We hire out small machine tools to model makers, colleges and prototype shops, and customers keep asking for five-axis work. We need a five-axis desktop CNC router that stands up to a new operator every week.

1. 300 machines a year, at a middle price for the trade.
2. Travel: 600 mm across, 400 mm front to back and at least 130 mm vertically, each at 60 mm/s.
3. Flat work up to 50 kg. On flat work, a cutter standing 30 mm out of its collet must reach the table's surface.
4. Five-axis work of 140 x 140 x 90 mm and up to 15 kg, cut on five sides in one clamping, with free turning at any tilt up to 90 degrees each way.
5. Cutting force at the collet: 200 N sideways on flat work. On five-axis work, 65 N at the side of the block.
6. Spindle power 2.2 kW, speed to 24,000 rpm, for our stock of ER11 collets.
7. Each linear drive within 0.1 mm over 300 mm.
8. Single-phase 220 V on a 25 A circuit, 3 kW at most.
9. It must run from our control PCs, which send step and direction through a 25-pin parallel port and a pulse train on pin 14. It must also jog without a PC.
10. At most 120 kg. With everything moving it stays within 1,400 x 1,100 mm of bench and 1,000 mm of height. Our benches may be drilled.
11. Indoor use with chips and coolant, which must stay off the bench and out of the electrics.
12. An emergency stop within reach from the front, and no restart by itself after a stop or a power cut.
13. Our workshop replaces worn parts with hand tools.
14. The maker should have ordinary machining, turning, sheet metal, casting, moulding, printing and welding, with suppliers for extrusions, electronics and motion parts.

**Design reasoning**

**What moves, and what stands still**

Two jobs pull against each other. Flat work wants the cutter down at the table; a tilting block wants empty space under the head. The side force is 200 N, and up to 50 kg has to travel.

First choice: a travelling gantry, or a fixed column over a cross table. A gantry needs less bench. But with the spindle 300 mm off centre, 200 N gives it 60 N m of yaw, so it wants a drive on both sides. Under a fixed column the cutter always stands over the middle line of the Y axis. The price is bench: the tray is 606 long and moves 302 each way, so it sweeps 1,210 mm. The brief allows 1,400, so I take the cross table.

Second choice: tilt the spindle or tilt the work. The collet sits about 140 mm below the middle of the head, so 200 N on a tilting head asks 28 N m, even for flat work. A cradle that lifts off the table spares flat work that weakness. I tilt the work.

**X and Y**

Both stages share one extruded 6063 bed, 298 wide, with 20 mm shafts 250 apart. Shafts held only at their ends lose: table, cradle and 50 kg make about 750 N, and half of that bends a 20 mm shaft nearly 3 mm over 850. So each shaft lies on a rib of the bed with four M5 screws from below, and open bushings run on it.

A NEMA 23 stepper of 1.8 N m drives a 1605 ball screw directly. 2π x 1.8 x 0.9 / 0.005 gives 2,000 N holding, and I count half of it running. That covers 200 N of cutting and leaves 800 N for acceleration. C7 screws err about 0.05 mm over 300. A pair of 7001 bearings takes the thrust, and the far end floats in a 6000.

With the table at the end of X, 750 N acts 142 mm beyond the saddle's screws. That is 106 N m, about 15 MPa at the top of the bed's walls, where 6063-T6 yields at about 170.

A flat 2 mm cover shuts each stage. The carriage reaches round it and carries it on felt.

**Column and head**

The column is a closed box, 140 x 92, of two 12 mm bars and two 6 mm plates. A side force at the cutter twists it by 200 N x 424 mm = 85 N m, which is why the front and back plates are screwed on all the way up. Two 12 mm arm plates carry the Z unit in front, 378 mm of throat ahead of the column. Supply, drivers, contactor and inverter live inside column and arm. The arm's floor has no opening toward the cutter; a filtered fan blows in from the back.

One head position cannot serve both jobs, and a longer Z would hang lower over the cradle. So the Z unit bolts between the arm plates at three heights, with four screws. The middle one is for general work, the upper 39 higher, the lower 46 lower. Z has no hand knob, and its screw ends inside the foot plate, because tilting work passes right below: even a flat disc 10 thick would be in its way with the tilt axis more than 60 mm behind the cutter.

**Tilting and turning**

The platter's face lies 40 below the tilt axis, so a steel block of 15 kg, 155 square and 80 high, has its middle on the axis. The axis stands 118 above the cradle's base: the corner of the belt cover swings at √(42² + 109²) = 117.

I estimate the empty cradle at 5 kg with its centre 60 mm below the axis, which is 3 N m at full tilt. A direct motor runs at 0.9 N m and loses at once. A 3GT belt from 13 to 78 teeth gives 6:1, so 0.9 x 6 x 0.95 = 5.1 N m running and 10 holding. The large pulley and belt fit a pocket of 40 radius inside a 96 wide upright, which leaves 8 mm of wall.

Stalling at 10 N m asks 269 N from the belt, so I tension it to 140 N a strand. That puts 280 N on a 6.35 mm motor shaft, 25 mm out on the B drive: 7 N m, or 279 MPa of reversing stress. So both pinion shafts run on into a small bearing in a yoke, which is also the nut for the motor's screws.

The platter turns in two 7904 angular contact bearings, back to back. The tilt shaft is hollow, for the B motor's lead.

**How the pieces are made**

At 300 a year extrusion dies pay: the beds take 1.6 m of one section per machine, and the table planks and cradle bed 1.8 m of another. Casting patterns would still leave every bearing seat to be machined, so plates are milled from 6061, with seats that must agree cut in one set-up. Covers and panels are laser-cut. Pivots are turned from C45. The tray has a phenolic floor and acrylic walls 60 high, so the operator sees the cut. The small cases are printed in nylon; four moulds are too much for this volume.

Bought: motors, an 80 mm water-cooled spindle, screws, shafts, bearings, belts, inverter, drivers, supply and connectors.

**Leads and stopping**

The X lead runs in a drag chain; A and B leads hang in loops long enough for the full travel. The spindle and Z leads run along the arm. An interface board obeys the port only while pin 14 pulses, and otherwise a keypad jogs. The stop drops a contactor that cuts the inverter and four drivers, and only the start button pulls it in again. The brake on the Z motor is fed with its driver, and springs shut when that is cut. The A driver keeps its current so that the cradle stands while the cutter runs down. Both buttons sit in a box on about 1 m of lead outside the column.

**Building and mending it**

Base and Y first, then X on the saddle, then tray and table. The column's front and sides get their electrics on the bench and are screwed on from under the base, followed by its back, the arm, the Z unit and the spindle. The cradle is built apart: its A belt is tensioned in the open case before the upright shuts it. Most wearing parts come out with hex keys and spanners. Pressed bearings need a vice or a small press, those of the platter circlip pliers too, and the retaining compound on the cradle's shafts has to be warmed first. So your workshop gets these as whole units: a complete exchange cradle, and end plates with the bearings of the screws' far ends in them.

**Check against the brief**

1. Volume suits the processes; price not costed, which has to be done before release.
2. Travel 604, 420 and 151: met. The drives are set for 67 mm/s, to be tested under load. The spindle stands behind the middle of the Y travel, so the front 22 mm of the table stays out of the cutter's reach. Below the tops of the tray's walls the collet nut has only 571 x 343 between them: full travel is missed there. Do you need it that low? Then the walls, now glued and screwed, must come off.
3. 50 kg: met only when bolted through the four M8 anchors. On free feet, 76 kg of table, cradle and load acts 157 mm outside them, 117 N m against about 110, and it tips, so the anchors have to hold the other 7; 25 kg in the middle of the table makes 79 and stands. As your benches may be drilled, four M8 studs with washers and nuts come with the machine, 100 long for benches up to 55 thick, and a yellow plate on its front forbids work without them. The table's surface: met at the lower height with the cradle off and the spindle slid 60 down in its clamp, which leaves its top 1 mm above the clamp.
4. Size and motion: met at the upper height only, and only while the tilt axis is no more than 110 mm behind the cutter, a limit set by the arm. A turned, tilted corner sweeps 111 mm. With the axis under the cutter the Z cover's edge is 139 away; at the middle height it is 107, and they collide. Further back the foot plate is 120 above the axis at the upper height, and a corner passes; a knob would hang at 109 and be touched. At the upper height a 30 mm cutter stops 55 above the platter unless the spindle is slid down, and then the table must move aside before full-size work tilts and turns. 15 kg: met while its middle lies no more than 14 mm below the tilt axis, since 2.1 N m is left at full tilt.
5. 200 N: met by the drives; stiffness to be tested. 65 N on a 70 mm lever is 4.6 N m: met with the cradle level, at the middle of a side. Missed while turning with the cutter at a corner, where the lever grows to 99 mm and asks 6.4 N m, and while tilting near 90 degrees, where about 30 N remains on the 70 mm lever. A standing axis holds 65 N on that lever at full tilt, 7.6 of 10 N m, if the work is balanced. At a corner it would need 3 + 7.2 = 10.2: missed. Stronger motors must run A at 3 + 2.1 + 7.2 = 12.3 N m, as the work may hang 14 mm below the tilt axis and a corner stands up to 111 mm from it, and B at 6.4; belt drives and room have to be worked out.
6. Spindle of 2.2 kW, 24,000 rpm and ER11: met. Its water pump, a tank and two hoses come in the box, and stand under the bench.
7. Met by the screws, which take 0.05 of the 0.1 mm; the whole machine to be tested.
8. 21 of 25 A: met before the changes. About 3.0 kW at full spindle power is right at the limit, to be tested, and the water pump, brakes and stronger motors take it over: missed. May it draw more than 3 kW, as the circuit has 4 A to spare?
9. Port and jogging are provided; to be tested with your PCs. The keypad lies loose on the X cover and must be picked up before the table runs to the right. It needs a holder outside the hood, which has to be worked out with the hood, and the stop box belongs there too.
10. 103.4 kg, about 1,230 x 945 swept, and 875 high with the spindle's lead at the upper height: met before the changes. 3 mm polycarbonate round all of it would weigh about 18 kg, more than the 16.6 left: missed with them. The hood must be of 2 mm, which weighs 12, and its frame, the pan, the brakes of A and B and the stronger motors must share the other 4.6, or the machine itself must lose weight.
11. Missed on the bench: five-axis work is cut above the tray's walls, so chips and splashes fly over them, and the tray's 7 mm drain still needs a hose to a tank. A drip pan sealed round the anchor studs, that hose and tank, and a polycarbonate hood that stays locked until the cutter stands must be added; 16.6 kg are left for all changes. Tightness of the electrics to be tested; the guides have only covers and the seals of their bushings.
12. Reach: met, since the box has about 1 m of lead and the base's front edge is about 0.83 m from its gland. Stop and restart: met by the circuit. If the mains fails, the 1 N m brake on the Z motor holds the head, which puts 0.06 N m on its screw against only an estimated 0.1 of drag and detent. A tilted cradle swings down: missed. A needs such a brake too. Only 15 mm are free between the A motor and the tray's wall, so the tray must grow to the right, for which the bench has 170 mm less what the hood takes; how far has to be worked out with the stronger A motor. The stop frees B as well, so off-centre work in a tilted cradle can turn while the cutter runs down: B's driver must stay fed like A's, and B must get a brake.
13. Met, with exchange units for what hand tools can't do. The cradle comes complete, with its pressed and bonded bearings and with the B motor, whose lead has to pass through the tilt shaft before its plug is soldered on. The bearings of the screws' far ends come in their end plates, Y's with a new warning plate on it. A and B have no home switch and are zeroed with a gauge.
14. Met: the made pieces are milled, turned, cut and bent from sheet, printed or moulded, and the extrusions and circuit boards come from suppliers.

The stronger A and B motors, the brakes of A and B with the longer tray, B's feed past the contactor, the hood with the keypad's holder, the drip pan, and the drain's hose and tank are not yet in the model that follows, and I won't release it without them.

design.py (build123d, millimetres) builds the pieces and their assembly, and ends with product, the parts list, where each made piece names the folder of its shop programs. Its other words: bodies: what moves as one, the first standing still; joins: how the copies of a body hold; joints: a tree, each at 0 in the pose drawn; stops: copies that meet at the end of a range; couples: gears, screws, belts and cables; cables: drawn only; order: each copy with the way it comes from, and how far; show: about six seconds of the product at work; beside: lies by the product; carries: the load of its use; yearly: how many are made in a year; spec: the ratings, loads, sizes and flows of such a product; drives: what moves each axis; tools: tool points with their payload; unit: two parts of one bought reducer or screw. Part 1 of 4:

FILE: design.py
"""6040 five-axis column router: a cross table with a tilt-and-turn cradle under a spindle on a fixed column."""
import math
from collections import defaultdict
from contextlib import contextmanager

from build123d import *


def pair(a, *others):
    """Points at -a and +a, for each of the second coordinates."""
    return [(s * a, b) for b in others for s in (-1, 1)]


def grid(a, b, centre=(0, 0)):
    return [(centre[0] + u, centre[1] + v) for u, v in pair(a, -b, b)]


def ring(radius, count, start=0):
    turns = [math.radians(start + k * 360 / count) for k in range(count)]
    return [(radius * math.cos(t), radius * math.sin(t)) for t in turns]


# ---- Screws: ISO coarse pitch, clearance hole, counterbore (across, deep), ISO 10642 head
PITCH = {3: 0.5, 4: 0.7, 5: 0.8, 6: 1.0, 8: 1.25}
TAP_DRILL = {3: 2.5, 4: 3.3, 5: 4.2, 6: 5.0, 8: 6.8}
CLEAR = {3: 3.4, 4: 4.5, 5: 5.5, 6: 6.6}
SINK = {4: (8.2, 4.4), 5: (9.5, 5.5), 6: (11, 6.5)}
CONE = 2.24
LEAD_IN = 0.5
SHEET = 2                                   # covers and panels

# ---- Bought units
MOTOR_W, MOTOR_L, MOTOR_FLANGE = 57, 76, 5  # NEMA 23
MOTOR_PILOT, MOTOR_SHAFT, MOTOR_REACH, MOTOR_FLAT = 38.1, 6.35, 21, 2.65
MOTOR_BOLTS = 47.14 / 2
BRAKE_L = 45                                # on the back of the Z motor
LONG_REACH = {"A": 30, "B": 38}             # these shafts run through their pinions into a bearing
BALL_D, LEAD = 16, 5                        # SFU1605
NUT_D, NUT_L, NUT_FLANGE = 28, 50, 10
NUT_SEAT = 28.5                             # the nut finds its screw's line before its flange is tightened
NUT_BOLTS = ring(19, 4, 45)
STUB_D, STUB_FLAT = 8, 3.5
COUPLING_D, COUPLING_L, COUPLING_SET = 19, 25, 4
BEARINGS = {"6000": (10, 15.1, 26, 8), "7001": (12, 17.1, 28, 8), "7904": (20, 26, 37, 9), "6805": (25, 28.8, 37, 7),
            "6903": (17, 21.2, 30, 7), "R188": (6.35, 8.3, 12.7, 4.76)}  # bore, inner ring, outside, width
PRESS = 0.01                                # a seat that holds its bearing is this much under size
SLIP = 0.02                                 # and so is a journal that a bearing or pulley is pushed onto by hand
SHIM = 0.2                                  # between the outer rings of a thrust pair, so that the locknut takes up its play
SENSOR_D, SENSOR_L = 8, 20                  # M8 x 1
SPINDLE_D, SPINDLE_L, SPINDLE_NOSE = 80, 188, 38
BELT_PITCH, BELT_W, BELT_T, PITCH_LINE = 3, 12, 1.26, 0.381  # 3GT
TOOTH_R, TOOTH_H = 0.85, 1.14
SMALL_TEETH, LARGE_TEETH = 13, 78           # 6:1 within the upright and the belt cover
PULLEY_W, LARGE_BORE, LARGE_FLAT = 13, 20, 9
SMALL_HUB, SMALL_RIM = 7, 16
DOWEL_D, DOWEL_L, DOWEL_SEAT = 4, 12, 7.5
DOWEL_SLOT_W, DOWEL_SLOT_RUN = 4.04, 1      # the second pin of a pair only clocks, in a slot that points at the first

# ---- Base
FOOT_D, FOOT_H = 38, 25
BASE_W, BASE_L, BASE_T = 352, 875, 10
BASE_R = 2                                  # takes the points off the corners
BASE_TOP = FOOT_H + BASE_T
FEET = pair(145, 28, 847)
ANCHORS = pair(140, 100, 700)               # M8, for studs down through the bench
WARNING_AT, WARNING = (-66, 38), (80, 36, 1)  # on the front of Y's idle plate

# ---- X and Y stages. x runs across, y from the idle end to the motor, z up from the bed's underside.
Y_LENGTH, X_LENGTH = 773, 880
STAGE_W, END_T, END_H, END_BEVEL = 298, 15, 68, 17
COVER_W = STAGE_W - 2 * END_BEVEL
FLOOR_T, WALL_AT, WALL_T, WALL_H, LIP_H = 10, 144, 3, 53, 8
PORT_H, PORT_W = 12, 12                     # beads that take the end screws
END_BOLTS = pair(63, 6) + pair(143, 6)
SCREW_Z = 35
ROD_D, ROD_X, ROD_Z = 20, 125, 42
RIB_W, RIB_TOP = 9, 32.8                    # carries the shaft along its length
ROD_BOLT_END, ROD_BOLT_COUNT = 70, 4
ROD_BOLT_HOLE = 5.8                         # ISO 273 coarse, so that the screws float to the shaft's tapped holes
SENSOR_AT, LEAD_AT, LEAD_HOLE = (108, 29), (116, 13), 4.5
COVER_BOLT_X = 100
TIE_BOLTS = pair(45, 61)                    # on Y they tie the column to the motor plate
BUSH_D, BUSH_L, BUSH_GAP = 32, 42, 18       # LM20UU-OP
BLOCK_L, BLOCK_Y, BLOCK_IN, BLOCK_OUT, BLOCK_FOOT = 46, 100, 90, 143, 24
BLOCK_CORED = 30
BRIDGE_W, BRIDGE_T, BRIDGE_Z = 211, 10, 56
BRIDGE_BOLT_X, BLOCK_BOLT_Y = 97, 10
GLIDE_X, GLIDE_W, GLIDE_L = 60, 20, 240     # felt on the bridge, which carries the cover
EAR_IN, EAR_OUT, EAR_TOP, EAR_BOLT_X = 134, 165, 72, 160
CARRIAGE_L = 2 * BLOCK_Y + BLOCK_L
BLOCK_BOLT_ROWS = [s * BLOCK_Y + t * BLOCK_BOLT_Y for s in (-1, 1) for t in (-1, 1)]
BRIDGE_BOLTS, EAR_BOLTS = pair(BRIDGE_BOLT_X, *BLOCK_BOLT_ROWS), pair(EAR_BOLT_X, *BLOCK_BOLT_ROWS)
PLATE_T, PLATE_W = 6, 334
STAGE_H = EAR_TOP + PLATE_T
HOUSING_W, HOUSING_L, HOUSING_FOOT = 52, 40, 15  # ball nut housing
HOUSING_BOLTS = grid(20, 12)
THRUST_AT, THRUST_T, THRUST_W = 42, 19, 54  # thrust block, from the motor's face
THRUST_SHOULDER, THRUST_BOLT_X, THRUST_HOLE = 32, 21.5, 24
RETAINER_W, RETAINER_T = 34, 2
RETAINER_BOLTS = grid(13.5, 13.5)
LOCKNUT_L, COUPLING_AT, STUB_END = 8, 8, 22
KNOB_D, KNOB_T, KNOB_NECK, KNOB_L, KNOB_GAP, KNOB_BORE, KNOB_SET = 40, 10, 20, 20, 1, 16, 5
BED_BOLTS = pair(90, 60, 402, 744)          # Y bed to base
POST_D, POST_H, POST_X = 15, 22, 99         # stop the tray short of the column
CHAIN_X, CHAIN_W, CHAIN_H, CHAIN_R, CHAIN_LOOP, CHAIN_ANCHOR, CHAIN_LINK = 161, 22.5, 15, 18, 205, 400, 20
CHAIN_INSIDE = (16, 10.5)
CHAIN_BOLT_X = 160

# ---- Pose and travel
BEAM_Y, TABLE_X, SLIDE_Z, PLATTER_TURN = 335, -80, 560, 7
Y_TRAVEL = 420
Y_FRONT = END_T + CARRIAGE_L / 2
POST_Y = Y_FRONT + Y_TRAVEL + CARRIAGE_L / 2 + POST_D / 2
X_REACH = X_LENGTH / 2 - END_T - CARRIAGE_L / 2
TILT = 90

# ---- Tray and table, about the middle of the carriage plate's top
TRAY_L, TRAY_W, TRAY_T, TRAY_H, PANE_T = 606, 406, 8, 60, 8
LONG_PANE_BOLTS, SHORT_PANE_BOLTS, CORNER_BOLT_Z = (-253, 0, 253), (-125, 125), 50
TRAY_BOLTS = [(x, s * (TRAY_W - PANE_T) / 2) for x in LONG_PANE_BOLTS for s in (-1, 1)] + pair((TRAY_L - PANE_T) / 2, *SHORT_PANE_BOLTS)
DRAIN_AT, DRAIN_D = (-286, -186), 7
PLANK_L, PLANK_W, PLANK_T, SLOT_PITCH = 480, 120, 18, 40
SLOT_NECK, SLOT_LIP, SLOT_W, SLOT_DEPTH = 8.2, 3, 14, 8.5  # for M6 slot nuts
GROOVE_W, GROOVE_DEPTH, PLANK_SINK = 8, 3, 13.5
TABLE_BOLTS = grid(70, SLOT_PITCH / 2) + grid(70, PLANK_W - SLOT_PITCH / 2)
TABLE_EAR_BOLTS = [(y, x) for x, y in EAR_BOLTS]

# ---- Cradle, about the point where A and B cross
CRADLE_AT = (-97, SLOT_PITCH / 2)
PIVOT_H, STAND_T, STAND_W = 118, 12, 130
NOTCH_X, NOTCH_Y, NOTCH_W = (-81, 171), 1.5 * SLOT_PITCH, 7
KEYS, KEY_PIN, KEY_OUT = [(x, -SLOT_PITCH / 2) for x in (-130, 220)], (8, 14), 2.5  # two pins in one slot of the table set A parallel to X
UPRIGHT_W, UPRIGHT_T, UPRIGHT_BEVEL, UPRIGHT_BOLT_Y = 96, 20, 12, 34
FOOT_DOWEL_Y, FOOT_DOWEL_IN = 22, 5         # from the upright's inner face
FOOT_DOWELS = pair(FOOT_DOWEL_Y, UPRIGHT_T - FOOT_DOWEL_IN)
IDLE_TOP, DRIVE_TOP = 28, 42
SWING_LEFT, SWING_RIGHT, SWING_DROP = -156, 246, 68
CHEEK_T, CHEEK_R, CHEEK_GAP, CHEEK_RECESS, CHEEK_SKIRT = 12, 28, 3, 2, 22
SWING_BOTTOM = -SWING_DROP - PLANK_T
LEFT_FACE, RIGHT_FACE = SWING_LEFT - CHEEK_T - CHEEK_GAP, SWING_RIGHT + CHEEK_T + CHEEK_GAP
STAND_FROM, STAND_TO = LEFT_FACE - UPRIGHT_T, RIGHT_FACE + 2 * UPRIGHT_T
STAND_BOLTS = [(x, s * UPRIGHT_BOLT_Y) for x in (LEFT_FACE - UPRIGHT_T / 2, RIGHT_FACE + UPRIGHT_T / 2) for s in (-1, 1)]
STAND_DOWELS = [[(x, -FOOT_DOWEL_Y), (x, FOOT_DOWEL_Y)] for x in (LEFT_FACE - FOOT_DOWEL_IN, RIGHT_FACE + FOOT_DOWEL_IN)]
BED_DOWELS = pair(38, 5)
CHEEK_DOWELS = [(x, SWING_BOTTOM + z) for x, z in BED_DOWELS]
CHEEK_BOLTS = pair(52, SWING_BOTTOM + PLANK_T / 2) + pair(13, SWING_BOTTOM + 13)
HUB_BOLTS, PIVOT_D, CABLE_BORE = ring(8.5, 3, 90), BEARINGS["6805"][0], 7
A_CENTRES, B_CENTRES = 85, 211.5            # taut belts of 106 and 188 teeth
TAKE_UP, TENSION_SEAT = 2, 38.3             # each motor slides this far both ways, in slots for its pilot and screws
YOKE_W, YOKE_R, YOKE_H, YOKE_GAP, YOKE_DEPTH = 56, 4.5, 21, 39, 15  # straddles the pinion, bears the shaft's end, and is the nut of the motor's screws
YOKE_HOLE, PULLEY_GAP = 10.5, 0.5
BELT_ROOM_R, CASE_POCKET, UPRIGHT_POCKET = 40, 11, 4
CASE_WALL_T = UPRIGHT_T - CASE_POCKET
YOKE_ROOM, YOKE_POCKET = (YOKE_W + 2, YOKE_W + 2 * TAKE_UP + 0.5), YOKE_H - CASE_POCKET + 0.5
CASE_BOLTS, CASE_DOWELS = pair(30, 34) + pair(41, -110), pair(41, -45)
A_PULLEY_AT = CASE_WALL_T + PULLEY_GAP      # from the motor's face
STOPPER_AT, STOPPER_L = 25, 6               # shut the bed's middle slot on both sides of the B pinion, under the motor's flange
PLATTER_D, PLATTER_T, PLATTER_DROP = 180, 12, 40
PLATTER_HOLES = [p for r in (28, 44, 66) for p in ring(r, 6, 30)]
PLATTER_BOLTS, SPIGOT_D, SPIGOT_H = ring(14, 3), 12, 3
HEAD_D, HEAD_T, NECK_D = 38, 7, 23          # platter shaft
HUB_D, HUB_FLANGE, HUB_FLANGE_T, HUB_DEPTH = 46, 70, 7, 17  # platter hub
HUB_FLANGE_BOLTS = grid(SLOT_PITCH / 2, SLOT_PITCH / 2)
CLIP_T, CLIP_GROOVE, CLIP_GROOVE_W = 1.5, 39, 1.6  # DIN 472, 37
CLIPS = (HUB_FLANGE_T - BEARINGS["7904"][3] - CLIP_T, BEARINGS["7904"][3] - HUB_DEPTH)  # their undersides; they are the bearings' shoulders
CLIP_GROOVES = (CLIPS[0], CLIPS[1] + CLIP_T - CLIP_GROOVE_W)
B_BEARING_TOP, B_BEARING_FOOT = HUB_FLANGE_T - SWING_DROP, -HUB_DEPTH - SWING_DROP
B_PULLEY_TOP = SWING_BOTTOM - PULLEY_GAP
B_SHAFT_END = B_PULLEY_TOP - PULLEY_W + 0.5
WASHER_D, WASHER_T = 26, 2
GUARD_FROM, GUARD_TO, GUARD_W, GUARD_DEPTH, GUARD_RIM, GUARD_T = -50, 244, 84, 23, 14, 1
GUARD_TAB_W, GUARD_TAB_H = 78, 22
GUARD_BOLTS = [(x, s * 50) for x in (-35, 150) for s in (-1, 1)]

# ---- Column and arm, in the machine's frame
COLUMN_W, COLUMN_Y, COLUMN_TOP, SIDE_T, SIDE_W, PANEL_T = 140, 778, 636, 12, 80, 6
COLUMN_IN = COLUMN_W / 2 - SIDE_T
SIDE_Y = COLUMN_Y + PANEL_T
COLUMN_BACK = SIDE_Y + SIDE_W
SIDE_MID = COLUMN_IN + SIDE_T / 2
PANEL_BOLT_Z = (100, 276, 440, 622)
PANEL_BOLTS = pair(SIDE_MID, *PANEL_BOLT_Z)
FOOT_BOLT_Y, CAP_BOLT_Y = (796, 824, 852), (806, 842)
MOTOR_NOTCH = (62, 68)
ARM_Y, ARM_Z, ARM_H, ARM_T = 532, 456, 156, 12
ARM_END, ARM_OUT = COLUMN_BACK + PANEL_T, COLUMN_W / 2 + ARM_T
ARM_BOLTS = [(y, z) for y in (796, 852) for z in (480, 592)]
ARM_DOWELS = [(824, z) for z in (480, 592)]
NOSE_T = 12
NOSE_BOLTS = [(ARM_Y + NOSE_T / 2, z) for z in (475, 587)]
ARM_PANEL_FROM, ARM_PANEL_TO = ARM_Y + NOSE_T + 1, COLUMN_Y - 1
ARM_PANEL_BOLTS = pair(ARM_OUT - ARM_T / 2, 575, 690)
HEAD_SHIFTS = (0, 39, -46)                  # the Z stage hangs at one of three heights: the upper clears the corners of full-size work as it turns and tilts, the lower reaches the table
FLOOR_LIP, FLOOR_LIP_W = 16, COLUMN_W - 2   # shuts the arm under the raised Z stage
VENTS, VENT_L, VENT_W = [(x, y) for x in (-37, 13) for y in range(566, 639, 8)], 46, 4  # the inverter's air leaves through the arm's top
VENT_MAT = (100, 84, 12)                    # keeps dust out of these slots, and the hot air out of the arm
DUCT_AT, DUCT = (22, 545), (60, 110)        # cable window inside the arm
OUTLETS, OUTLET_D = [(x, 625) for x in (-30, 0, 30)], 12  # cable glands, M12 x 1.5
FACE_HOLES, SIDE_HOLE = pair(48, 255, 301) + [(48, 122)], (803, 358)
SOCKET_D, SOCKET_FLATS, SOCKET_THREAD = 16, 15, 8  # GX16, M16 x 1; the flats keep it from turning
SOCKET_CUT = (SOCKET_FLATS + 0.2, SOCKET_D + 0.2)
SOCKET_WALL, SOCKET_ROOM = 3, 27            # the wall is thinned for its nut
MOTOR_SOCKETS, FREE_SOCKETS = [(808, z) for z in (192, 160, 128)], [(845, z) for z in (247, 218)]
SWITCH_AT, SWITCH_CUT = (845, 183), (22, 30)
INLET_AT, INLET_CUT = (843, 135), (20, 27.5)  # the cut-out of IEC 60320 C14, which the 30 A inlet shares
SNAP_WALL, SNAP_DEPTH = 2, 18               # both snap into a thinned wall
FUSE_AT, FUSE_L = (822, 126), 45            # fuse holder in the left side, fixed like a socket
PORT_AT, PORT_CUT, PORT_BOLTS = (848, 338), (11.5, 42.5), 47.04 / 2  # DB25 to IEC 60807
RIBBON_AT, RIBBON_CUT = (50, 478), (9, 24)   # slot for the ribbons in the column's back
LEAD_ENTRY = (810, BASE_TOP + SENSOR_AT[1])  # hole for the Y limit switch's lead
DIAL_AT, DIAL, DIAL_DEPTH, DIAL_BOLTS, DIAL_HOLE = (585, 549), (54, 80), 8, 30, 14  # inverter keypad
STOP_AT, STOP_BOX = (-385, 470), (50, 90, 40)
STOP_ENTRY = (824, 70)                      # its gland in the column's left side
SUPPLY_Z, SUPPLY, SUPPLY_BOLTS = 340, (115, 215, 30), grid(25, 75)
DRIVER_Z, DRIVER, DRIVER_BOLTS = 514, (33, 96, 56), 44
ARM_DRIVERS, COLUMN_DRIVERS = (680, 718, 756), (806, 842)
INVERTER_AT, INVERTER, INVERTER_BOLTS = (602, 539), (85, 142, 113), grid(36.5, 65)
CONTACTOR_AT, CONTACTOR, CONTACTOR_BOLTS = (818, 178), (45, 58, 57), [(-17.5, -25), (17.5, 25)]
EARTHS = {"Left side": (848, 120), "Right side": (838, 104), "Column front": (-48, 122), "Column back": (-30, 160),
          "Left arm": (656, 467), "Right arm": (674, 489)}  # a stud inside each plate that mains wires pass
FAN_AT, FAN, FAN_T, FAN_BOLTS = (0, 594), 80, 25, grid(35.75, 35.75)  # blows in through a filter, away from the cutter
FILTER_T, FILTER_FOOT = 8, 3
LOW_VENTS, LOW_VENT_L = (60, 72, 84), 70    # let out the air that has passed the supply and the Y motor
BOARD_AT, BOARD, BOARD_T, BOARD_LIFT = (0, 350), (90, 94), 1.6, 5
BOARD_BOLTS = grid(41, 43)
WIRE_D = 3.4                                # 2.5 mm2, for mains and earth
AXES = "XYZAB"
PLUGS = {"24 V": (-39.5, -25), "fan": (-40, -11), "inverter": (-40, 4), "port": (39, -12), "keypad": (28, -2), "screen": (28, -27),
         **{f"{axis} driver": (18 - 12 * k, 42) for k, axis in enumerate(AXES)},
         **{name: (11.5 * k - 31, -42) for k, name in enumerate(("X limit", "Y limit", "Z limit", "stop", "tool setter"))}}  # on the board

# ---- Z stage, in stage coordinates: y runs up, z toward the spindle
Z_FOOT = 428
Z_LENGTH, Z_END_T, Z_END_H, Z_END_BEVEL = 285, 12, 65, 3
Z_LEADS = Z_FOOT + Z_LENGTH + 14            # the motor's lead comes in at this height, over the Z back
Z_W, Z_BACK, Z_WALL_H = 134, 5, 52
Z_ROD_D, Z_ROD_X, Z_ROD_SEAT = 16, 45, 5
Z_BUSH_D, Z_BUSH_L, Z_BUSH_CORED = 28, 37, 27.2  # LM16UU
Z_END_BOLT_X, Z_COVER_BOLT_X, Z_FLOOR_BOLTS = 48, 36, pair(THRUST_BOLT_X, 40)
Z_SENSOR_AT = (-45, 56)
SLIDE_W, SLIDE_L, SLIDE_T, WEB_TOP, Z_EAR_IN, Z_EAR_TOP = 162, 110, 12, 63, 66, 69
Z_BOSS_R = 16.5
Z_NUT_Y = -(SLIDE_L - HOUSING_L) / 2
Z_BUSH_Y = (SLIDE_L - Z_BUSH_L) / 2
SLIDE_BOLTS, SLIDE_SPARES = grid(74, 48), pair(61, 44)
CLAMP_H, CLAMP_R, CLAMP_W, CLAMP_NOSE, CLAMP_FOOT_W, CLAMP_FOOT_T, CLAMP_REACH = 78, 52, 108, 14, 132, 10, 56
CLAMP_CORED, SLIT_W, SLIT_AT = 79.2, 2, -3
CLAMP_Y = (CLAMP_H - SLIDE_L) / 2
CLAMP_BOLTS, PINCH_BOLTS, PINCH_SEAT = grid(60, 32), [(47, -26), (47, 25)], 10
SPINDLE_DROP = 104                          # slide's middle to the spindle's front face

# ---- Screen and keypad
SCREEN_AT, SCREEN, SCREEN_WINDOW = (137, 862, 566), (100, 76, 20), (74, 52)
CASE_WALL, CASE_PLAY, BOSS_D, PILOT_D = 2, 0.3, 5.5, 1.8
LCD, LCD_DEPTH, LCD_BOLTS, LCD_PLUG = (93, 70), 9, grid(44, 32.5), (22, 8)
BRACKET_T, BRACKET_H, BRACKET_LEG, BRACKET_ARM = 2.5, 44, 38, 60
BRACKET_BOLTS, BRACKET_SCREWS = [(833, SCREEN_AT[2] + z) for z in (-13, 13)], [(-25, 0), (-3, 0)]
KEYPAD_AT, KEYPAD_TURN, KEYPAD, KEYPAD_R = (366, 303), 12, (72, 112, 20), 6
KEY_D, KEY_PITCH = 7, (9, 14)
NUMBER_KEYS = [(KEY_PITCH[0] * i, -44 + KEY_PITCH[1] * j) for i in range(4) for j in range(4)]
JOG_KEYS = [(x, y) for x in (-26, -14) for y in (-44, -33)] + [(-20, -22), (-26, -12), (-14, -12), (-20, -2)]
KEY_PLATE, KEY_PLATE_Y, KEY_PLATE_T = (66, 60), -22, 0.5
LAMPS = [(x, y) for y in (20, 36) for x in range(-20, 21, 10)]
DIMPLES, DIMPLE_D = [(-27, 35), (-25, 43)], 4.5
PAD_BOARD, PAD_BOARD_Z, PAD_BOLTS = (66, 106), 12, pair(29, 12, 48) + [(-7, -49)]
PAD_GRIP = 3.5                              # the lid under its screws' heads
MAT_T, PIP_H, RIBBON_PITCH = 1, 0.8, 1.27
RIBBON_SLOT, RIBBON_Z = (20, 1), 5.5          # a tongue of each lid nips its ribbon in this slot
PAD_PLUG = (0, 30)
KEYPAD_LINES = ["+5V", "GND", *[f"{axis}_JOG" for axis in AXES], "JOG_DIR", *[f"{axis}_LIMIT" for axis in "XYZ"], "HAND", "LCD_DATA", "LCD_CLOCK"]

WAYS = {"+X": (1, 0, 0), "-X": (-1, 0, 0), "+Y": (0, 1, 0), "-Y": (0, -1, 0), "+Z": (0, 0, 1), "-Z": (0, 0, -1)}
UP, DOWN = (Align.CENTER, Align.CENTER, Align.MIN), (Align.CENTER, Align.CENTER, Align.MAX)


# ======== Features
def spots(way, level, points=((0, 0),)):
    """Places on the face that looks along way, at that level; points give the other two coordinates in the order x, y, z."""
    k = "XYZ".index(way[1])
    return [Plane((*p[:k], level, *p[k:]), x_dir=(0, 1, 0) if k == 0 else (1, 0, 0), z_dir=WAYS[way]).location for p in points]


def about(centre, points):
    return [(centre[0] + a, centre[1] + b) for a, b in points]


def stacked(centre, half):
    return about(centre, [(0, -half), (0, half)])


def slab(x, y, z, mode=Mode.ADD):
    with Locations((sum(x) / 2, sum(y) / 2, sum(z) / 2)):
        Box(abs(x[1] - x[0]), abs(y[1] - y[0]), abs(z[1] - z[0]), mode=mode)


def both(size):
    return -size / 2, size / 2


def boss(places, d, height):
    with Locations(*places):
        Cylinder(d / 2, height, align=UP)


def drilled(places, d, depth):
    with Locations(*places):
        Cylinder(d / 2, depth, align=DOWN, mode=Mode.SUBTRACT)


def sunk(places, d):
    """A 90 degree cone of that diameter at the face."""
    with Locations(*places):
        Cone(0.5, d / 2, d / 2 - 0.5, align=DOWN, mode=Mode.SUBTRACT)


def seat(places, d, depth):
    """A bore that fits, with its lead-in."""
    drilled(places, d, depth)
    with Locations(*places):
        Cone(d / 2 - 1, d / 2 + LEAD_IN, 1 + LEAD_IN, align=DOWN, mode=Mode.SUBTRACT)


def tight(number):
    """Diameter and depth of a press seat for that bearing."""
    return round(BEARINGS[number][2] - PRESS, 2), BEARINGS[number][3]


def tapped(places, d, depth, through=False):
    drilled(places, d, depth)
    if not through:
        drilled(places, TAP_DRILL[d], depth + 3 * PITCH[d])


def pin_holes(places):
    """Reamed blind for dowels, with the drill's point."""
    drilled(places, DOWEL_D, DOWEL_SEAT)
    with Locations(*[place * Pos(0, 0, -DOWEL_SEAT) for place in places]):
        Cone(0.1, DOWEL_D / 2, 0.3 * DOWEL_D, align=DOWN, mode=Mode.SUBTRACT)


def hole_and_slot(places, depth):
    """Takes two dowels whatever their distance scatters: a reamed hole, and a slot in line with it."""
    hole, slot = places
    drilled([hole], DOWEL_D, depth)
    toward = (slot.inverse() * hole).position
    slotted([slot * Rot(0, 0, math.degrees(math.atan2(toward.X, -toward.Y)))], DOWEL_SLOT_RUN, DOWEL_SLOT_W, depth)


def clear(places, d, depth):
    drilled(places, CLEAR[d], depth)


def counterbored(places, d, depth, deep=None):
    clear(places, d, depth)
    drilled(places, SINK[d][0], deep or SINK[d][1])


def countersunk(places, d, depth):
    clear(places, d, depth)
    sunk(places, CONE * d)


def target(places):
    """Takes a countersunk steel screw for the limit switch to see: aluminium would trip it too late."""
    tapped(places, 4, 9.5)
    sunk(places, CONE * 4)


def window(places, size, radius, depth):
    with BuildSketch(*places) as shape:
        RectangleRounded(*size, radius)
    extrude(shape.sketch, amount=-depth, mode=Mode.SUBTRACT)


def slotted(places, run, width, depth):
    """Slots along the places' y."""
    with BuildSketch(*places) as shape:
        SlotCenterToCenter(run, width, rotation=90)
    extrude(shape.sketch, amount=-depth, mode=Mode.SUBTRACT)


def motor_slots(face, depth):
    slotted([face], 2 * TAKE_UP, TENSION_SEAT, depth)
    slotted([face * Pos(*p) for p in grid(MOTOR_BOLTS, MOTOR_BOLTS)], 2 * TAKE_UP, CLEAR[4], depth)


def socket_holes(way, points):
    """Holes with two flats in a side of the column, and the room for the nuts behind them."""
    out = WAYS[way][0] * SIDE_T / 2
    with BuildSketch(mode=Mode.PRIVATE) as hole:
        Circle(SOCKET_CUT[1] / 2)
        Rectangle(SOCKET_CUT[0], 2 * SOCKET_D, mode=Mode.INTERSECT)
        fillet([v for v in hole.vertices() if abs(v.Y) > 1], 2.2)
    for place in spots(way, out, points):
        extrude(place * hole.sketch, amount=-SIDE_T, mode=Mode.SUBTRACT)
    drilled([place * Pos(0, 0, -SOCKET_WALL) for place in spots(way, out, points)], SOCKET_ROOM, SIDE_T)


def pad(places, size, radius, height):
    with BuildSketch(*places) as shape:
        RectangleRounded(*size, radius)
    extrude(shape.sketch, amount=height)


def mirrored(half):
    """A whole outline from its right half."""
    return half + [(-a, b) for a, b in reversed(half)]


def turned(outline):
    """Revolves (radius, z) points about Z."""
    with BuildSketch(Plane.XZ) as half:
        Polygon(*outline, align=None)
    revolve(half.sketch, Axis.Z)


def steps(*rounds):
    """The (radius, z) outline of a solid stepped shaft from (diameter, from, to) rows."""
    return [(0, rounds[0][1]), *[(d / 2, z) for d, a, b in rounds for z in (a, b)], (0, rounds[-1][2])]


def extruded(section, start, end):
    """Runs a section drawn in x and z along y."""
    extrude(Plane.XZ.offset(-start) * section, amount=end - start, dir=(0, 1, 0))


def belt_outline(r1, r2, centres):
    """Two circles, the second on +x, and their tangents."""
    lean = math.asin((r1 - r2) / centres)
    s, c = math.sin(lean), math.cos(lean)
    with BuildSketch(mode=Mode.PRIVATE) as loop:
        with BuildLine():
            ThreePointArc((r1 * s, r1 * c), (-r1, 0), (r1 * s, -r1 * c))
            Line((r1 * s, -r1 * c), (centres + r2 * s, -r2 * c))
            ThreePointArc((centres + r2 * s, -r2 * c), (centres + r2, 0), (centres + r2 * s, r2 * c))
            Line((centres + r2 * s, r2 * c), (r1 * s, r1 * c))
        make_face()
    return loop.sketch


# ======== Base and the X and Y stages
def make_base():
    with BuildPart() as base:
        pad(spots("+Z", 0, [(0, BASE_L / 2)]), (BASE_W, BASE_L), BASE_R, BASE_T)
        tapped(spots("+Z", BASE_T, FEET + ANCHORS), 8, BASE_T, through=True)
        tapped(spots("+Z", BASE_T, BED_BOLTS), 6, BASE_T, through=True)
        tapped(spots("+Z", BASE_T, [(CHAIN_X, CHAIN_ANCHOR)]), 4, BASE_T, through=True)
        countersunk(spots("-Z", 0, pair(SIDE_MID, *FOOT_BOLT_Y)), 6, BASE_T)
    return base.part


def rod_bolt_rows(length):
    pitch = round((length - 2 * ROD_BOLT_END) / (ROD_BOLT_COUNT - 1))
    return [length / 2 + (k - (ROD_BOLT_COUNT - 1) / 2) * pitch for k in range(ROD_BOLT_COUNT)]


def thrust_bolts(length):
    return pair(THRUST_BOLT_X, length - THRUST_AT - THRUST_T / 2)


def bed_section():
    wall_out, rib, port = WALL_AT + WALL_T, RIB_W / 2, END_BOLTS[1][0]
    with BuildSketch(mode=Mode.PRIVATE) as section:
        Polygon(*mirrored([(STAGE_W / 2, 0), (STAGE_W / 2, LIP_H), (wall_out, LIP_H + 2), (wall_out, WALL_H - 4), (wall_out + 1, WALL_H - 3),
                           (wall_out + 1, WALL_H), (WALL_AT, WALL_H), (WALL_AT, PORT_H), (ROD_X + rib, PORT_H), (ROD_X + rib, RIB_TOP),
                           (ROD_X - rib, RIB_TOP), (ROD_X - rib, FLOOR_T + 2), (ROD_X - rib - 2, FLOOR_T), (port + PORT_W / 2, FLOOR_T),
                           (port + PORT_W / 2 - 2, PORT_H), (port - PORT_W / 2 + 2, PORT_H), (port - PORT_W / 2, FLOOR_T)]), align=None)
    return section.sketch


def stage_bed(length):
    with BuildPart(mode=Mode.PRIVATE) as bed:
        extruded(bed_section(), END_T, length - END_T)
        drilled(spots("+Y", length, pair(ROD_X, ROD_Z)), ROD_D, length)
        rod_bolts = spots("-Z", 0, pair(ROD_X, *rod_bolt_rows(length)))
        drilled(rod_bolts, ROD_BOLT_HOLE, RIB_TOP)
        drilled(rod_bolts, *SINK[5])
        tapped(spots("+Z", FLOOR_T, thrust_bolts(length)), 5, FLOOR_T, through=True)
        tapped(spots("-Y", END_T, END_BOLTS) + spots("+Y", length - END_T, END_BOLTS), 5, 13)
    return bed.part


def make_y_bed():
    with BuildPart() as bed:
        add(stage_bed(Y_LENGTH))
        clear(spots("+Z", FLOOR_T, BED_BOLTS), 6, FLOOR_T)
        tapped(spots("+Z", FLOOR_T, pair(POST_X, POST_Y)), 6, FLOOR_T, through=True)
    return bed.part


def make_x_bed():
    with BuildPart() as bed:
        add(stage_bed(X_LENGTH))
        clear(spots("+Z", FLOOR_T, about((0, X_LENGTH / 2), TABLE_EAR_BOLTS)), 5, FLOOR_T)
    return bed.part


def end_plate():
    """The outer face lies at y = 0 and looks along -y."""
    with BuildPart(mode=Mode.PRIVATE) as plate:
        slab(both(STAGE_W), (0, END_T), (0, END_H))
        chamfer(plate.edges().filter_by(Axis.Y).group_by(Axis.Z)[-1], END_BEVEL)
        counterbored(spots("-Y", 0, END_BOLTS + pair(ROD_X, ROD_Z)), 5, END_T)
        tapped(spots("+Z", END_H, pair(COVER_BOLT_X, END_T / 2)), 3, 8)
    return plate.part


def make_idle_plate():
    with BuildPart() as plate:
        add(end_plate())
        drilled(spots("+Y", END_T, [(0, SCREW_Z)]), 18, END_T)
        seat(spots("+Y", END_T, [(0, SCREW_Z)]), *tight("6000"))
        tapped(spots("-Y", 0, [SENSOR_AT]), SENSOR_D, END_T, through=True)
        drilled(spots("-Y", 0, [LEAD_AT]), LEAD_HOLE, END_T)
    return plate.part


def make_motor_plate():
    with BuildPart() as plate:
        add(end_plate())
        seat(spots("-Y", 0, [(0, SCREW_Z)]), MOTOR_PILOT, END_T)
        tapped(spots("-Y", 0, grid(MOTOR_BOLTS, MOTOR_BOLTS, (0, SCREW_Z)) + TIE_BOLTS), 4, END_T, through=True)
        tapped(spots("-Y", 0, [(-SENSOR_AT[0], SENSOR_AT[1])]), SENSOR_D, END_T, through=True)
    return plate.part


def cover_bolts(length, end=END_T, x=COVER_BOLT_X):
    return pair(x, end / 2, length - end / 2)


def make_cover(length):
    with BuildPart() as cover:
        slab(both(COVER_W), (0, length), (0, SHEET))
        clear(spots("+Z", SHEET, cover_bolts(length)), 3, SHEET)
    return cover.part


def make_y_cover():
    return make_cover(Y_LENGTH)


def make_x_cover():
    return make_cover(X_LENGTH)


def block_section():
    step, top = BRIDGE_W / 2 + 0.5, BRIDGE_Z + BRIDGE_T
    with BuildSketch(mode=Mode.PRIVATE) as section:
        Polygon((BLOCK_IN, BLOCK_FOOT), (BLOCK_OUT - 4, BLOCK_FOOT), (BLOCK_OUT, BLOCK_FOOT + 4), (BLOCK_OUT, BRIDGE_Z), (EAR_OUT, BRIDGE_Z), (EAR_OUT, EAR_TOP),
                (EAR_IN, EAR_TOP), (EAR_IN, top), (step, top), (step, BRIDGE_Z), (BLOCK_IN, BRIDGE_Z), align=None)
        with Locations((ROD_X, ROD_Z)):
            Circle(BLOCK_CORED / 2, mode=Mode.SUBTRACT)
            Rectangle(BUSH_GAP, ROD_Z, align=(Align.CENTER, Align.MAX), mode=Mode.SUBTRACT)
    return section.sketch


def make_bushing_block():
    with BuildPart() as block:
        extruded(block_section(), *both(BLOCK_L))
        seat(spots("+Y", BLOCK_L / 2, [(ROD_X, ROD_Z)]), BUSH_D, (BLOCK_L + BUSH_L) / 2)
        tapped(spots("+Z", BRIDGE_Z, stacked((BRIDGE_BOLT_X, 0), BLOCK_BOLT_Y)), 5, 12)
        tapped(spots("+Z", EAR_TOP, stacked((EAR_BOLT_X, 0), BLOCK_BOLT_Y)), 5, EAR_TOP - BRIDGE_Z, through=True)
        tapped(spots("-X", BLOCK_IN, [(0, ROD_Z)]), 5, ROD_X - BLOCK_IN - BUSH_D / 2 + 1, through=True)
        target(spots("+Y", BLOCK_L / 2, [SENSOR_AT]) + spots("-Y", -BLOCK_L / 2, [SENSOR_AT]))
    return block.part


def make_bridge():
    with BuildPart() as bridge:
        slab(both(BRIDGE_W), both(CARRIAGE_L), (0, BRIDGE_T))
        counterbored(spots("+Z", BRIDGE_T, BRIDGE_BOLTS + HOUSING_BOLTS), 5, BRIDGE_T)
    return bridge.part


def make_carriage_plate():
    with BuildPart() as plate:
        pad(spots("+Z", 0), (PLATE_W, CARRIAGE_L), 3, PLATE_T)
        clear(spots("+Z", PLATE_T, EAR_BOLTS), 5, PLATE_T)
        countersunk(spots("-Z", 0, [(y, x) for x, y in TABLE_BOLTS]), 6, PLATE_T)
        countersunk(spots("+Z", PLATE_T, [(CHAIN_BOLT_X, 0)]), 4, PLATE_T)
    return plate.part


def make_nut_housing():
    with BuildPart() as housing:
        slab(both(HOUSING_W), both(HOUSING_L), (HOUSING_FOOT, BRIDGE_Z))
        chamfer(housing.edges().filter_by(Axis.Y).group_by(Axis.Z)[0], 5)
        seat(spots("+Y", HOUSING_L / 2, [(0, SCREW_Z)]), NUT_SEAT, HOUSING_L)
        tapped(spots("+Y", HOUSING_L / 2, about((0, SCREW_Z), NUT_BOLTS)), 5, 12)
        tapped(spots("+Z", BRIDGE_Z, HOUSING_BOLTS), 5, 12)
    return housing.part


def make_thrust_block():
    """The face toward the motor lies at y = 0."""
    shoulder, outside, width = FLOOR_T + THRUST_SHOULDER, *BEARINGS["7001"][2:]
    with BuildPart() as block:
        with BuildSketch(mode=Mode.PRIVATE) as outline:
            Polygon(*mirrored([(THRUST_W / 2, FLOOR_T), (THRUST_W / 2, shoulder), (RETAINER_W / 2, shoulder), (RETAINER_W / 2, SCREW_Z + RETAINER_W / 2)]), align=None)
        extruded(outline.sketch, -THRUST_T, 0)
        drilled(spots("+Y", 0, [(0, SCREW_Z)]), THRUST_HOLE, THRUST_T)
        seat(spots("+Y", 0, [(0, SCREW_Z)]), outside, 2 * width)
        tapped(spots("+Y", 0, about((0, SCREW_Z), RETAINER_BOLTS)), 3, 8)
        clear(spots("+Z", shoulder, pair(THRUST_BOLT_X, -THRUST_T / 2)), 5, THRUST_SHOULDER)
    return block.part


def make_retainer():
    with BuildPart() as retainer:
        pad(spots("+Z", 0), (RETAINER_W, RETAINER_W), 2, RETAINER_T)
        drilled(spots("+Z", RETAINER_T), THRUST_HOLE, RETAINER_T)
        clear(spots("+Z", RETAINER_T, RETAINER_BOLTS), 3, RETAINER_T)
    return retainer.part


def knob_outline():
    neck, rim, back = KNOB_NECK / 2, KNOB_D / 2, KNOB_L - KNOB_T
    return [(0, 0), (neck - LEAD_IN, 0), (neck, LEAD_IN), (neck, back), (rim - 1, back), (rim, back + 1), (rim, KNOB_L - 1), (rim - 1, KNOB_L), (0, KNOB_L)]


def make_knob():
    with BuildPart() as knob:
        turned(knob_outline())
        seat(spots("-Z", 0), STUB_D, KNOB_BORE)
        tapped(spots("+Y", KNOB_NECK / 2, [(0, KNOB_SET)]), 4, KNOB_NECK / 2, through=True)
    return knob.part


# ======== Tray and table
def make_tray_floor():
    with BuildPart() as floor:
        slab(both(TRAY_L), both(TRAY_W), (0, TRAY_T))
        clear(spots("+Z", TRAY_T, TABLE_BOLTS), 6, TRAY_T)
        clear(spots("+Z", TRAY_T, TABLE_EAR_BOLTS), 5, TRAY_T)
        countersunk(spots("-Z", 0, TRAY_BOLTS), 3, TRAY_T)
        drilled(spots("+Z", TRAY_T, [DRAIN_AT]), DRAIN_D, TRAY_T)
    return floor.part


def make_long_pane():
    """Lies flat: the edge on the floor is at y = 0, the outer face on top."""
    with BuildPart() as pane:
        slab(both(TRAY_L), (0, TRAY_H), (0, PANE_T))
        tapped(spots("-Y", 0, [(x, PANE_T / 2) for x in LONG_PANE_BOLTS]), 3, 10)
        countersunk(spots("+Z", PANE_T, pair((TRAY_L - PANE_T) / 2, CORNER_BOLT_Z)), 3, PANE_T)
    return pane.part


def make_short_pane():
    half = TRAY_W / 2 - PANE_T
    with BuildPart() as pane:
        slab((-half, half), (0, TRAY_H), (0, PANE_T))
        tapped(spots("-Y", 0, [(x, PANE_T / 2) for x in SHORT_PANE_BOLTS]), 3, 10)
        tapped(spots("+X", half, [(CORNER_BOLT_Z, PANE_T / 2)]) + spots("-X", -half, [(CORNER_BOLT_Z, PANE_T / 2)]), 3, 10)
    return pane.part


def plank_section():
    tee = mirrored([(SLOT_NECK / 2, -1), (SLOT_NECK / 2, SLOT_LIP), (SLOT_W / 2, SLOT_LIP), (SLOT_W / 2, SLOT_DEPTH)])
    with BuildSketch(mode=Mode.PRIVATE) as section:
        Rectangle(PLANK_W, PLANK_T, align=(Align.CENTER, Align.MIN))
        chamfer(section.vertices(), 0.8)
        with Locations(*pair(SLOT_PITCH / 2, 0)):
            Polygon(*tee, align=None, mode=Mode.SUBTRACT)
        with Locations(*[(k * SLOT_PITCH, PLANK_T) for k in (-1, 0, 1)]):
            Polygon(*tee, align=None, rotation=180, mode=Mode.SUBTRACT)
        with Locations(*pair(PLANK_W / 2, PLANK_T / 2)):
            Rectangle(2 * GROOVE_DEPTH, GROOVE_W, mode=Mode.SUBTRACT)
    return section.sketch


def make_middle_plank():
    with BuildPart() as plank:
        extruded(plank_section(), *both(PLANK_L))
    return plank.part


def make_outer_plank():
    with BuildPart() as plank:
        extruded(plank_section(), *both(PLANK_L))
        counterbored(spots("+Z", PLANK_T, [(EAR_BOLT_X - PLANK_W, y) for y in BLOCK_BOLT_ROWS]), 5, PLANK_T, PLANK_SINK)
    return plank.part


# ======== Cradle
def make_cradle_base():
    with BuildPart() as base:
        slab((STAND_FROM, STAND_TO), both(STAND_W), (0, STAND_T))
        with BuildSketch() as notches:
            with Locations(*[(x, s * STAND_W / 2) for x in NOTCH_X for s in (-1, 1)]):
                SlotCenterToCenter(STAND_W - 2 * NOTCH_Y, NOTCH_W, rotation=90)
        extrude(notches.sketch, amount=STAND_T, mode=Mode.SUBTRACT)
        counterbored(spots("-Z", 0, STAND_BOLTS), 6, STAND_T)
        for pins in STAND_DOWELS:
            hole_and_slot(spots("-Z", 0, pins), STAND_T)
        drilled(spots("-Z", 0, KEYS), KEY_PIN[0], STAND_T)
    return base.part


def upright(top):
    """Lies flat about the pivot, with its foot toward -y."""
    with BuildPart(mode=Mode.PRIVATE) as plate:
        slab(both(UPRIGHT_W), (-PIVOT_H, top), (0, UPRIGHT_T))
        chamfer(plate.edges().filter_by(Axis.Z).group_by(Axis.Y)[-1], UPRIGHT_BEVEL)
    return plate.part


def belt_room():
    with BuildSketch(mode=Mode.PRIVATE) as room:
        add(belt_outline(BELT_ROOM_R, SMALL_RIM / 2 + TAKE_UP, A_CENTRES), rotation=-90)
        with Locations((0, -A_CENTRES)):
            RectangleRounded(*YOKE_ROOM, YOKE_R)
    return room.sketch


def bored_upright(top):
    """The face toward the cheek is on top."""
    with BuildPart(mode=Mode.PRIVATE) as plate:
        add(upright(top))
        drilled(spots("+Z", UPRIGHT_T), 32, UPRIGHT_T)
        seat(spots("+Z", UPRIGHT_T), *tight("6805"))
        tapped(spots("-Y", -PIVOT_H, pair(UPRIGHT_BOLT_Y, UPRIGHT_T / 2)), 6, 13)
        pin_holes(spots("-Y", -PIVOT_H, FOOT_DOWELS))
    return plate.part


def make_idle_upright():
    return bored_upright(IDLE_TOP)


def make_drive_upright():
    with BuildPart() as plate:
        add(bored_upright(DRIVE_TOP))
        extrude(belt_room(), amount=UPRIGHT_POCKET, dir=(0, 0, 1), mode=Mode.SUBTRACT)
        window(spots("-Z", 0, [(0, -A_CENTRES)]), YOKE_ROOM, YOKE_R, YOKE_POCKET)
        tapped(spots("-Z", 0, CASE_BOLTS), 4, 11)
        hole_and_slot(spots("-Z", 0, CASE_DOWELS), DOWEL_SEAT)
    return plate.part


def make_belt_case():
    """The outer face, which carries the motor, is on top."""
    with BuildPart() as case:
        add(upright(DRIVE_TOP))
        extrude(belt_room(), amount=CASE_POCKET, dir=(0, 0, 1), mode=Mode.SUBTRACT)
        drilled(spots("+Z", UPRIGHT_T), 25, UPRIGHT_T)
        seat(spots("+Z", UPRIGHT_T), *tight("6903"))
        motor_slots(Pos(0, -A_CENTRES, UPRIGHT_T), CASE_WALL_T)
        counterbored(spots("+Z", UPRIGHT_T, CASE_BOLTS), 4, UPRIGHT_T)
        drilled(spots("-Z", 0, CASE_DOWELS), DOWEL_D, DOWEL_SEAT)
    return case.part


def make_pinion_yoke():
    """The legs end at z = 0, behind the motor's plate; the belt passes between them along x."""
    with BuildPart() as yoke:
        pad(spots("-Z", 0), (YOKE_W, YOKE_W), YOKE_R, YOKE_H)
        slab(both(YOKE_W), both(YOKE_GAP), (-YOKE_DEPTH, 0), Mode.SUBTRACT)
        drilled(spots("+Z", 0), YOKE_HOLE, YOKE_H)
        seat(spots("+Z", -YOKE_DEPTH), *tight("R188"))
        tapped(spots("+Z", 0, grid(MOTOR_BOLTS, MOTOR_BOLTS)), 4, 10)
    return yoke.part


def make_cheek():
    """The face toward the upright is on top."""
    knee = (PLANK_W / 2, SWING_BOTTOM + CHEEK_SKIRT)
    angle = math.atan2(knee[1], knee[0]) + math.acos(CHEEK_R / math.hypot(*knee))
    touch = (CHEEK_R * math.cos(angle), CHEEK_R * math.sin(angle))
    with BuildPart() as cheek:
        with BuildSketch():
            with BuildLine():
                Polyline(touch, knee, (knee[0], SWING_BOTTOM), (-knee[0], SWING_BOTTOM), (-knee[0], knee[1]), (-touch[0], touch[1]))
                ThreePointArc((-touch[0], touch[1]), (0, CHEEK_R), touch)
            make_face()
        extrude(amount=CHEEK_T, dir=(0, 0, 1))
        seat(spots("+Z", CHEEK_T), PIVOT_D, CHEEK_RECESS)
        hole_and_slot(spots("+Z", CHEEK_T, CHEEK_DOWELS), CHEEK_T)
        drilled(spots("+Z", CHEEK_T), CABLE_BORE, CHEEK_T)
        counterbored(spots("-Z", 0, HUB_BOLTS), 4, CHEEK_T)
        counterbored(spots("+Z", CHEEK_T, CHEEK_BOLTS), 5, CHEEK_T)
    return cheek.part

def make_cradle_bed():
    """Runs along y, with the platter's axis at the origin."""
    ends = about((0, -SWING_BOTTOM), CHEEK_BOLTS)
    with BuildPart() as bed:
        extruded(plank_section(), SWING_LEFT, SWING_RIGHT)
        drilled(spots("+Z", PLANK_T), HUB_D, PLANK_T)
        motor_slots(Pos(0, B_CENTRES, PLANK_T), PLANK_T)
        tapped(spots("+Z", PLANK_T, HUB_FLANGE_BOLTS), 4, PLANK_T - SLOT_DEPTH, through=True)
        tapped(spots("-Z", 0, [(y, x) for x, y in GUARD_BOLTS]), 3, 6)
        tapped(spots("-Y", SWING_LEFT, ends) + spots("+Y", SWING_RIGHT, ends), 5, 11)
        pin_holes(spots("-Y", SWING_LEFT, BED_DOWELS) + spots("+Y", SWING_RIGHT, BED_DOWELS))
    return bed.part


def pivot_outline(drive):
    """z = 0 is the upright's inner face; the journal runs on through a spacer ring into the cheek's recess."""
    c, back, journal = LEAD_IN, -CHEEK_GAP - CHEEK_RECESS, (PIVOT_D - SLIP) / 2
    start = [(0, back), (journal - c, back), (journal, back + c)]
    if not drive:
        return start + [(journal, UPRIGHT_T - 2 - c), (journal - c, UPRIGHT_T - 2), (0, UPRIGHT_T - 2)]
    end, nose = 2 * UPRIGHT_T, (BEARINGS["6903"][0] - SLIP) / 2
    shoulder, neck, hub = end - A_PULLEY_AT - PULLEY_W, end - BEARINGS["6903"][3], (LARGE_BORE - SLIP) / 2
    return start + [(journal, shoulder - c), (journal - c, shoulder), (hub, shoulder), (hub, neck - c), (hub - c, neck), (nose, neck), (nose, end - c), (nose - c, end), (0, end)]


def make_idle_stub():
    with BuildPart() as stub:
        turned(pivot_outline(False))
        tapped(spots("-Z", -CHEEK_GAP - CHEEK_RECESS, HUB_BOLTS), 4, 8)
    return stub.part


def make_tilt_shaft():
    end = 2 * UPRIGHT_T
    with BuildPart() as shaft:
        turned(pivot_outline(True))
        drilled(spots("+Z", end), CABLE_BORE, 2 * end)
        tapped(spots("-Z", -CHEEK_GAP - CHEEK_RECESS, HUB_BOLTS), 4, 8)
        slab(both(LARGE_BORE), (LARGE_FLAT, LARGE_BORE), (end - A_PULLEY_AT - PULLEY_W + 2, end - A_PULLEY_AT - 2), Mode.SUBTRACT)
    return shaft.part


def platter_shaft_outline():
    c, top, journal, spigot = LEAD_IN, -PLATTER_DROP - PLATTER_T, (LARGE_BORE - SLIP) / 2, SPIGOT_D / 2 - 0.01
    crown = top + SPIGOT_H - 0.5
    return [(0, B_SHAFT_END), (journal - c, B_SHAFT_END), (journal, B_SHAFT_END + c), (journal, B_BEARING_TOP), (NECK_D / 2, B_BEARING_TOP), (NECK_D / 2, top - HEAD_T),
            (HEAD_D / 2 - c, top - HEAD_T), (HEAD_D / 2, top - HEAD_T + c), (HEAD_D / 2, top), (spigot, top), (spigot, crown - c), (spigot - c, crown), (0, crown)]


def make_platter_shaft():
    with BuildPart() as shaft:
        turned(platter_shaft_outline())
        tapped(spots("+Z", -PLATTER_DROP - PLATTER_T, PLATTER_BOLTS), 4, HEAD_T, through=True)
        tapped(spots("-Z", B_SHAFT_END), 6, 12)
        slab(both(LARGE_BORE), (LARGE_FLAT, LARGE_BORE), (B_PULLEY_TOP - PULLEY_W + 2, B_PULLEY_TOP - 2), Mode.SUBTRACT)
    return shaft.part


def hub_outline():
    """z = 0 is the face on the bed; the spigot is 0.02 under its bore."""
    c, spigot, rim = LEAD_IN, HUB_D / 2 - 0.01, HUB_FLANGE / 2
    return [(0, -HUB_DEPTH), (spigot - c, -HUB_DEPTH), (spigot, c - HUB_DEPTH), (spigot, 0), (rim, 0), (rim, HUB_FLANGE_T - c), (rim - c, HUB_FLANGE_T), (0, HUB_FLANGE_T)]


def make_platter_hub():
    with BuildPart() as hub:
        turned(hub_outline())
        seat(spots("+Z", HUB_FLANGE_T) + spots("-Z", -HUB_DEPTH), tight("7904")[0], HUB_DEPTH)
        for z in CLIP_GROOVES:
            drilled(spots("-Z", z), CLIP_GROOVE, CLIP_GROOVE_W)
        clear(spots("+Z", HUB_FLANGE_T, HUB_FLANGE_BOLTS), 4, HUB_FLANGE_T)
    return hub.part


def make_platter_spacer():
    with BuildPart() as spacer:
        boss(spots("+Z", 0), NECK_D + 0.5, B_BEARING_FOOT - B_PULLEY_TOP)
        drilled(spots("-Z", 0), LARGE_BORE + 0.2, B_BEARING_FOOT - B_PULLEY_TOP)
    return spacer.part


def make_end_washer():
    with BuildPart() as washer:
        boss(spots("+Z", 0), WASHER_D, WASHER_T)
        clear(spots("+Z", WASHER_T), 6, WASHER_T)
    return washer.part


def make_platter():
    with BuildPart() as platter:
        with BuildSketch():
            RegularPolygon(PLATTER_D / 2, 6, rotation=30)
        extrude(amount=PLATTER_T)
        seat(spots("-Z", 0), SPIGOT_D, SPIGOT_H)
        counterbored(spots("+Z", PLATTER_T, PLATTER_BOLTS), 4, PLATTER_T)
        tapped(spots("+Z", PLATTER_T, PLATTER_HOLES), 5, PLATTER_T, through=True)
    return platter.part


def folded(points, thickness):
    """The section of a strip along points, with an inner bend radius of one thickness."""
    with BuildSketch(mode=Mode.PRIVATE) as strip:
        with BuildLine():
            FilletPolyline(*points, radius=1.5 * thickness)
        trace(line_width=thickness)
    return strip.sketch.clean()


def make_belt_guard():
    """A hat section with closed ends; its floor lies on z = 0."""
    t, wall, rim = GUARD_T, (GUARD_W - GUARD_T) / 2, GUARD_DEPTH - GUARD_T / 2
    with BuildPart() as guard:
        hat = folded([(-GUARD_W / 2 - GUARD_RIM, rim), (-wall, rim), (-wall, t / 2), (wall, t / 2), (wall, rim), (GUARD_W / 2 + GUARD_RIM, rim)], t)
        extrude(Plane.YZ.offset(GUARD_FROM + 3 * t) * hat, amount=GUARD_TO - GUARD_FROM - 6 * t, dir=(1, 0, 0))
        ends = folded([(GUARD_FROM + t / 2, GUARD_TAB_H), (GUARD_FROM + t / 2, t / 2), (GUARD_TO - t / 2, t / 2), (GUARD_TO - t / 2, GUARD_TAB_H)], t)
        extruded(ends, *both(GUARD_TAB_W))
        clear(spots("+Z", GUARD_DEPTH, GUARD_BOLTS), 3, t)
    return guard.part


# ======== Column and arm
def column_side(side):
    """side is 1 for the right one; y and z are the machine's, x = 0 is the middle of the bar."""
    with BuildPart(mode=Mode.PRIVATE) as bar:
        slab(both(SIDE_T), (SIDE_Y, COLUMN_BACK), (BASE_TOP, COLUMN_TOP))
        edge = [(0, z) for z in PANEL_BOLT_Z]
        tapped(spots("-Y", SIDE_Y, edge) + spots("+Y", COLUMN_BACK, edge), 4, 12)
        tapped(spots("-Z", BASE_TOP, [(0, y) for y in FOOT_BOLT_Y]), 6, 17)
        tapped(spots("+Z", COLUMN_TOP, [(0, y) for y in CAP_BOLT_Y]), 4, 8)
        tapped(spots("+X" if side > 0 else "-X", side * SIDE_T / 2, ARM_BOLTS), 6, SIDE_T, through=True)
        drilled(spots("+X", SIDE_T / 2, ARM_DOWELS), DOWEL_D, SIDE_T)
    return bar.part


def driver_bolts(rows):
    return [p for y in rows for p in stacked((y, DRIVER_Z), DRIVER_BOLTS)]


def make_left_side():
    with BuildPart() as bar:
        add(column_side(-1))
        tapped(spots("+X", SIDE_T / 2, driver_bolts(COLUMN_DRIVERS) + about(CONTACTOR_AT, CONTACTOR_BOLTS) + [EARTHS["Left side"]]), 4, 7.5)
        socket_holes("-X", [FUSE_AT])
        tapped(spots("-X", -SIDE_T / 2, [STOP_ENTRY]), OUTLET_D, SIDE_T, through=True)
    return bar.part


def make_right_side():
    out = SIDE_T / 2
    with BuildPart() as bar:
        add(column_side(1))
        socket_holes("+X", MOTOR_SOCKETS + FREE_SOCKETS)
        clear(spots("+X", out, [SIDE_HOLE]), 3, SIDE_T)
        for at, (w, h) in ((SWITCH_AT, SWITCH_CUT), (INLET_AT, INLET_CUT)):
            window(spots("+X", out, [at]), (w, h), 2.2, SIDE_T)
            window(spots("-X", -out, [at]), (w + 2, h + 6), 3.5, SIDE_T - SNAP_WALL)
        window(spots("+X", out, [PORT_AT]), PORT_CUT, 3.5, SIDE_T)
        drilled(spots("+X", out, [LEAD_ENTRY]), LEAD_HOLE, SIDE_T)
        tapped(spots("+X", out, stacked(PORT_AT, PORT_BOLTS)), 3, SIDE_T, through=True)
        tapped(spots("-X", -out, [EARTHS["Right side"]]), 4, 7.5)
    return bar.part


def column_panel():
    """Lies flat with its outer face on top; y is the height above the bench."""
    with BuildPart(mode=Mode.PRIVATE) as panel:
        slab(both(COLUMN_W), (BASE_TOP, COLUMN_TOP), (0, PANEL_T))
        countersunk(spots("+Z", PANEL_T, PANEL_BOLTS), 4, PANEL_T)
    return panel.part


def make_column_front():
    with BuildPart() as panel:
        add(column_panel())
        window(spots("+Z", PANEL_T, [(0, BASE_TOP)]), (MOTOR_NOTCH[0], 2 * MOTOR_NOTCH[1]), 3, PANEL_T)
        window(spots("+Z", PANEL_T, [DUCT_AT]), DUCT, 8, PANEL_T)
        tapped(spots("+Z", PANEL_T, OUTLETS), OUTLET_D, PANEL_T, through=True)
        tapped(spots("+Z", PANEL_T, [EARTHS["Column front"]]), 4, PANEL_T, through=True)
        clear(spots("+Z", PANEL_T, about((0, BASE_TOP), TIE_BOLTS)), 4, PANEL_T)
        countersunk(spots("+Z", PANEL_T, about((0, SUPPLY_Z), SUPPLY_BOLTS)), 4, PANEL_T)
        clear(spots("+Z", PANEL_T, FACE_HOLES), 3, PANEL_T)
    return panel.part


def make_column_back():
    """Seen from behind, so that its x runs against the machine's."""
    earth_x, earth_z = EARTHS["Column back"]
    with BuildPart() as panel:
        add(column_panel())
        with BuildSketch() as grille:
            with Locations(*[(0, z) for z in LOW_VENTS]):
                SlotOverall(LOW_VENT_L, PANEL_T)
        extrude(grille.sketch, amount=PANEL_T, mode=Mode.SUBTRACT)
        drilled(spots("+Z", PANEL_T, [FAN_AT]), FAN - 8, PANEL_T)
        clear(spots("+Z", PANEL_T, about(FAN_AT, FAN_BOLTS)), 4, PANEL_T)
        window(spots("+Z", PANEL_T, [(-RIBBON_AT[0], RIBBON_AT[1])]), RIBBON_CUT, 2, PANEL_T)
        tapped(spots("+Z", PANEL_T, [(-earth_x, earth_z)]), 4, PANEL_T, through=True)
        tapped(spots("+Z", PANEL_T, about(BOARD_AT, BOARD_BOLTS)), 3, PANEL_T, through=True)
    return panel.part
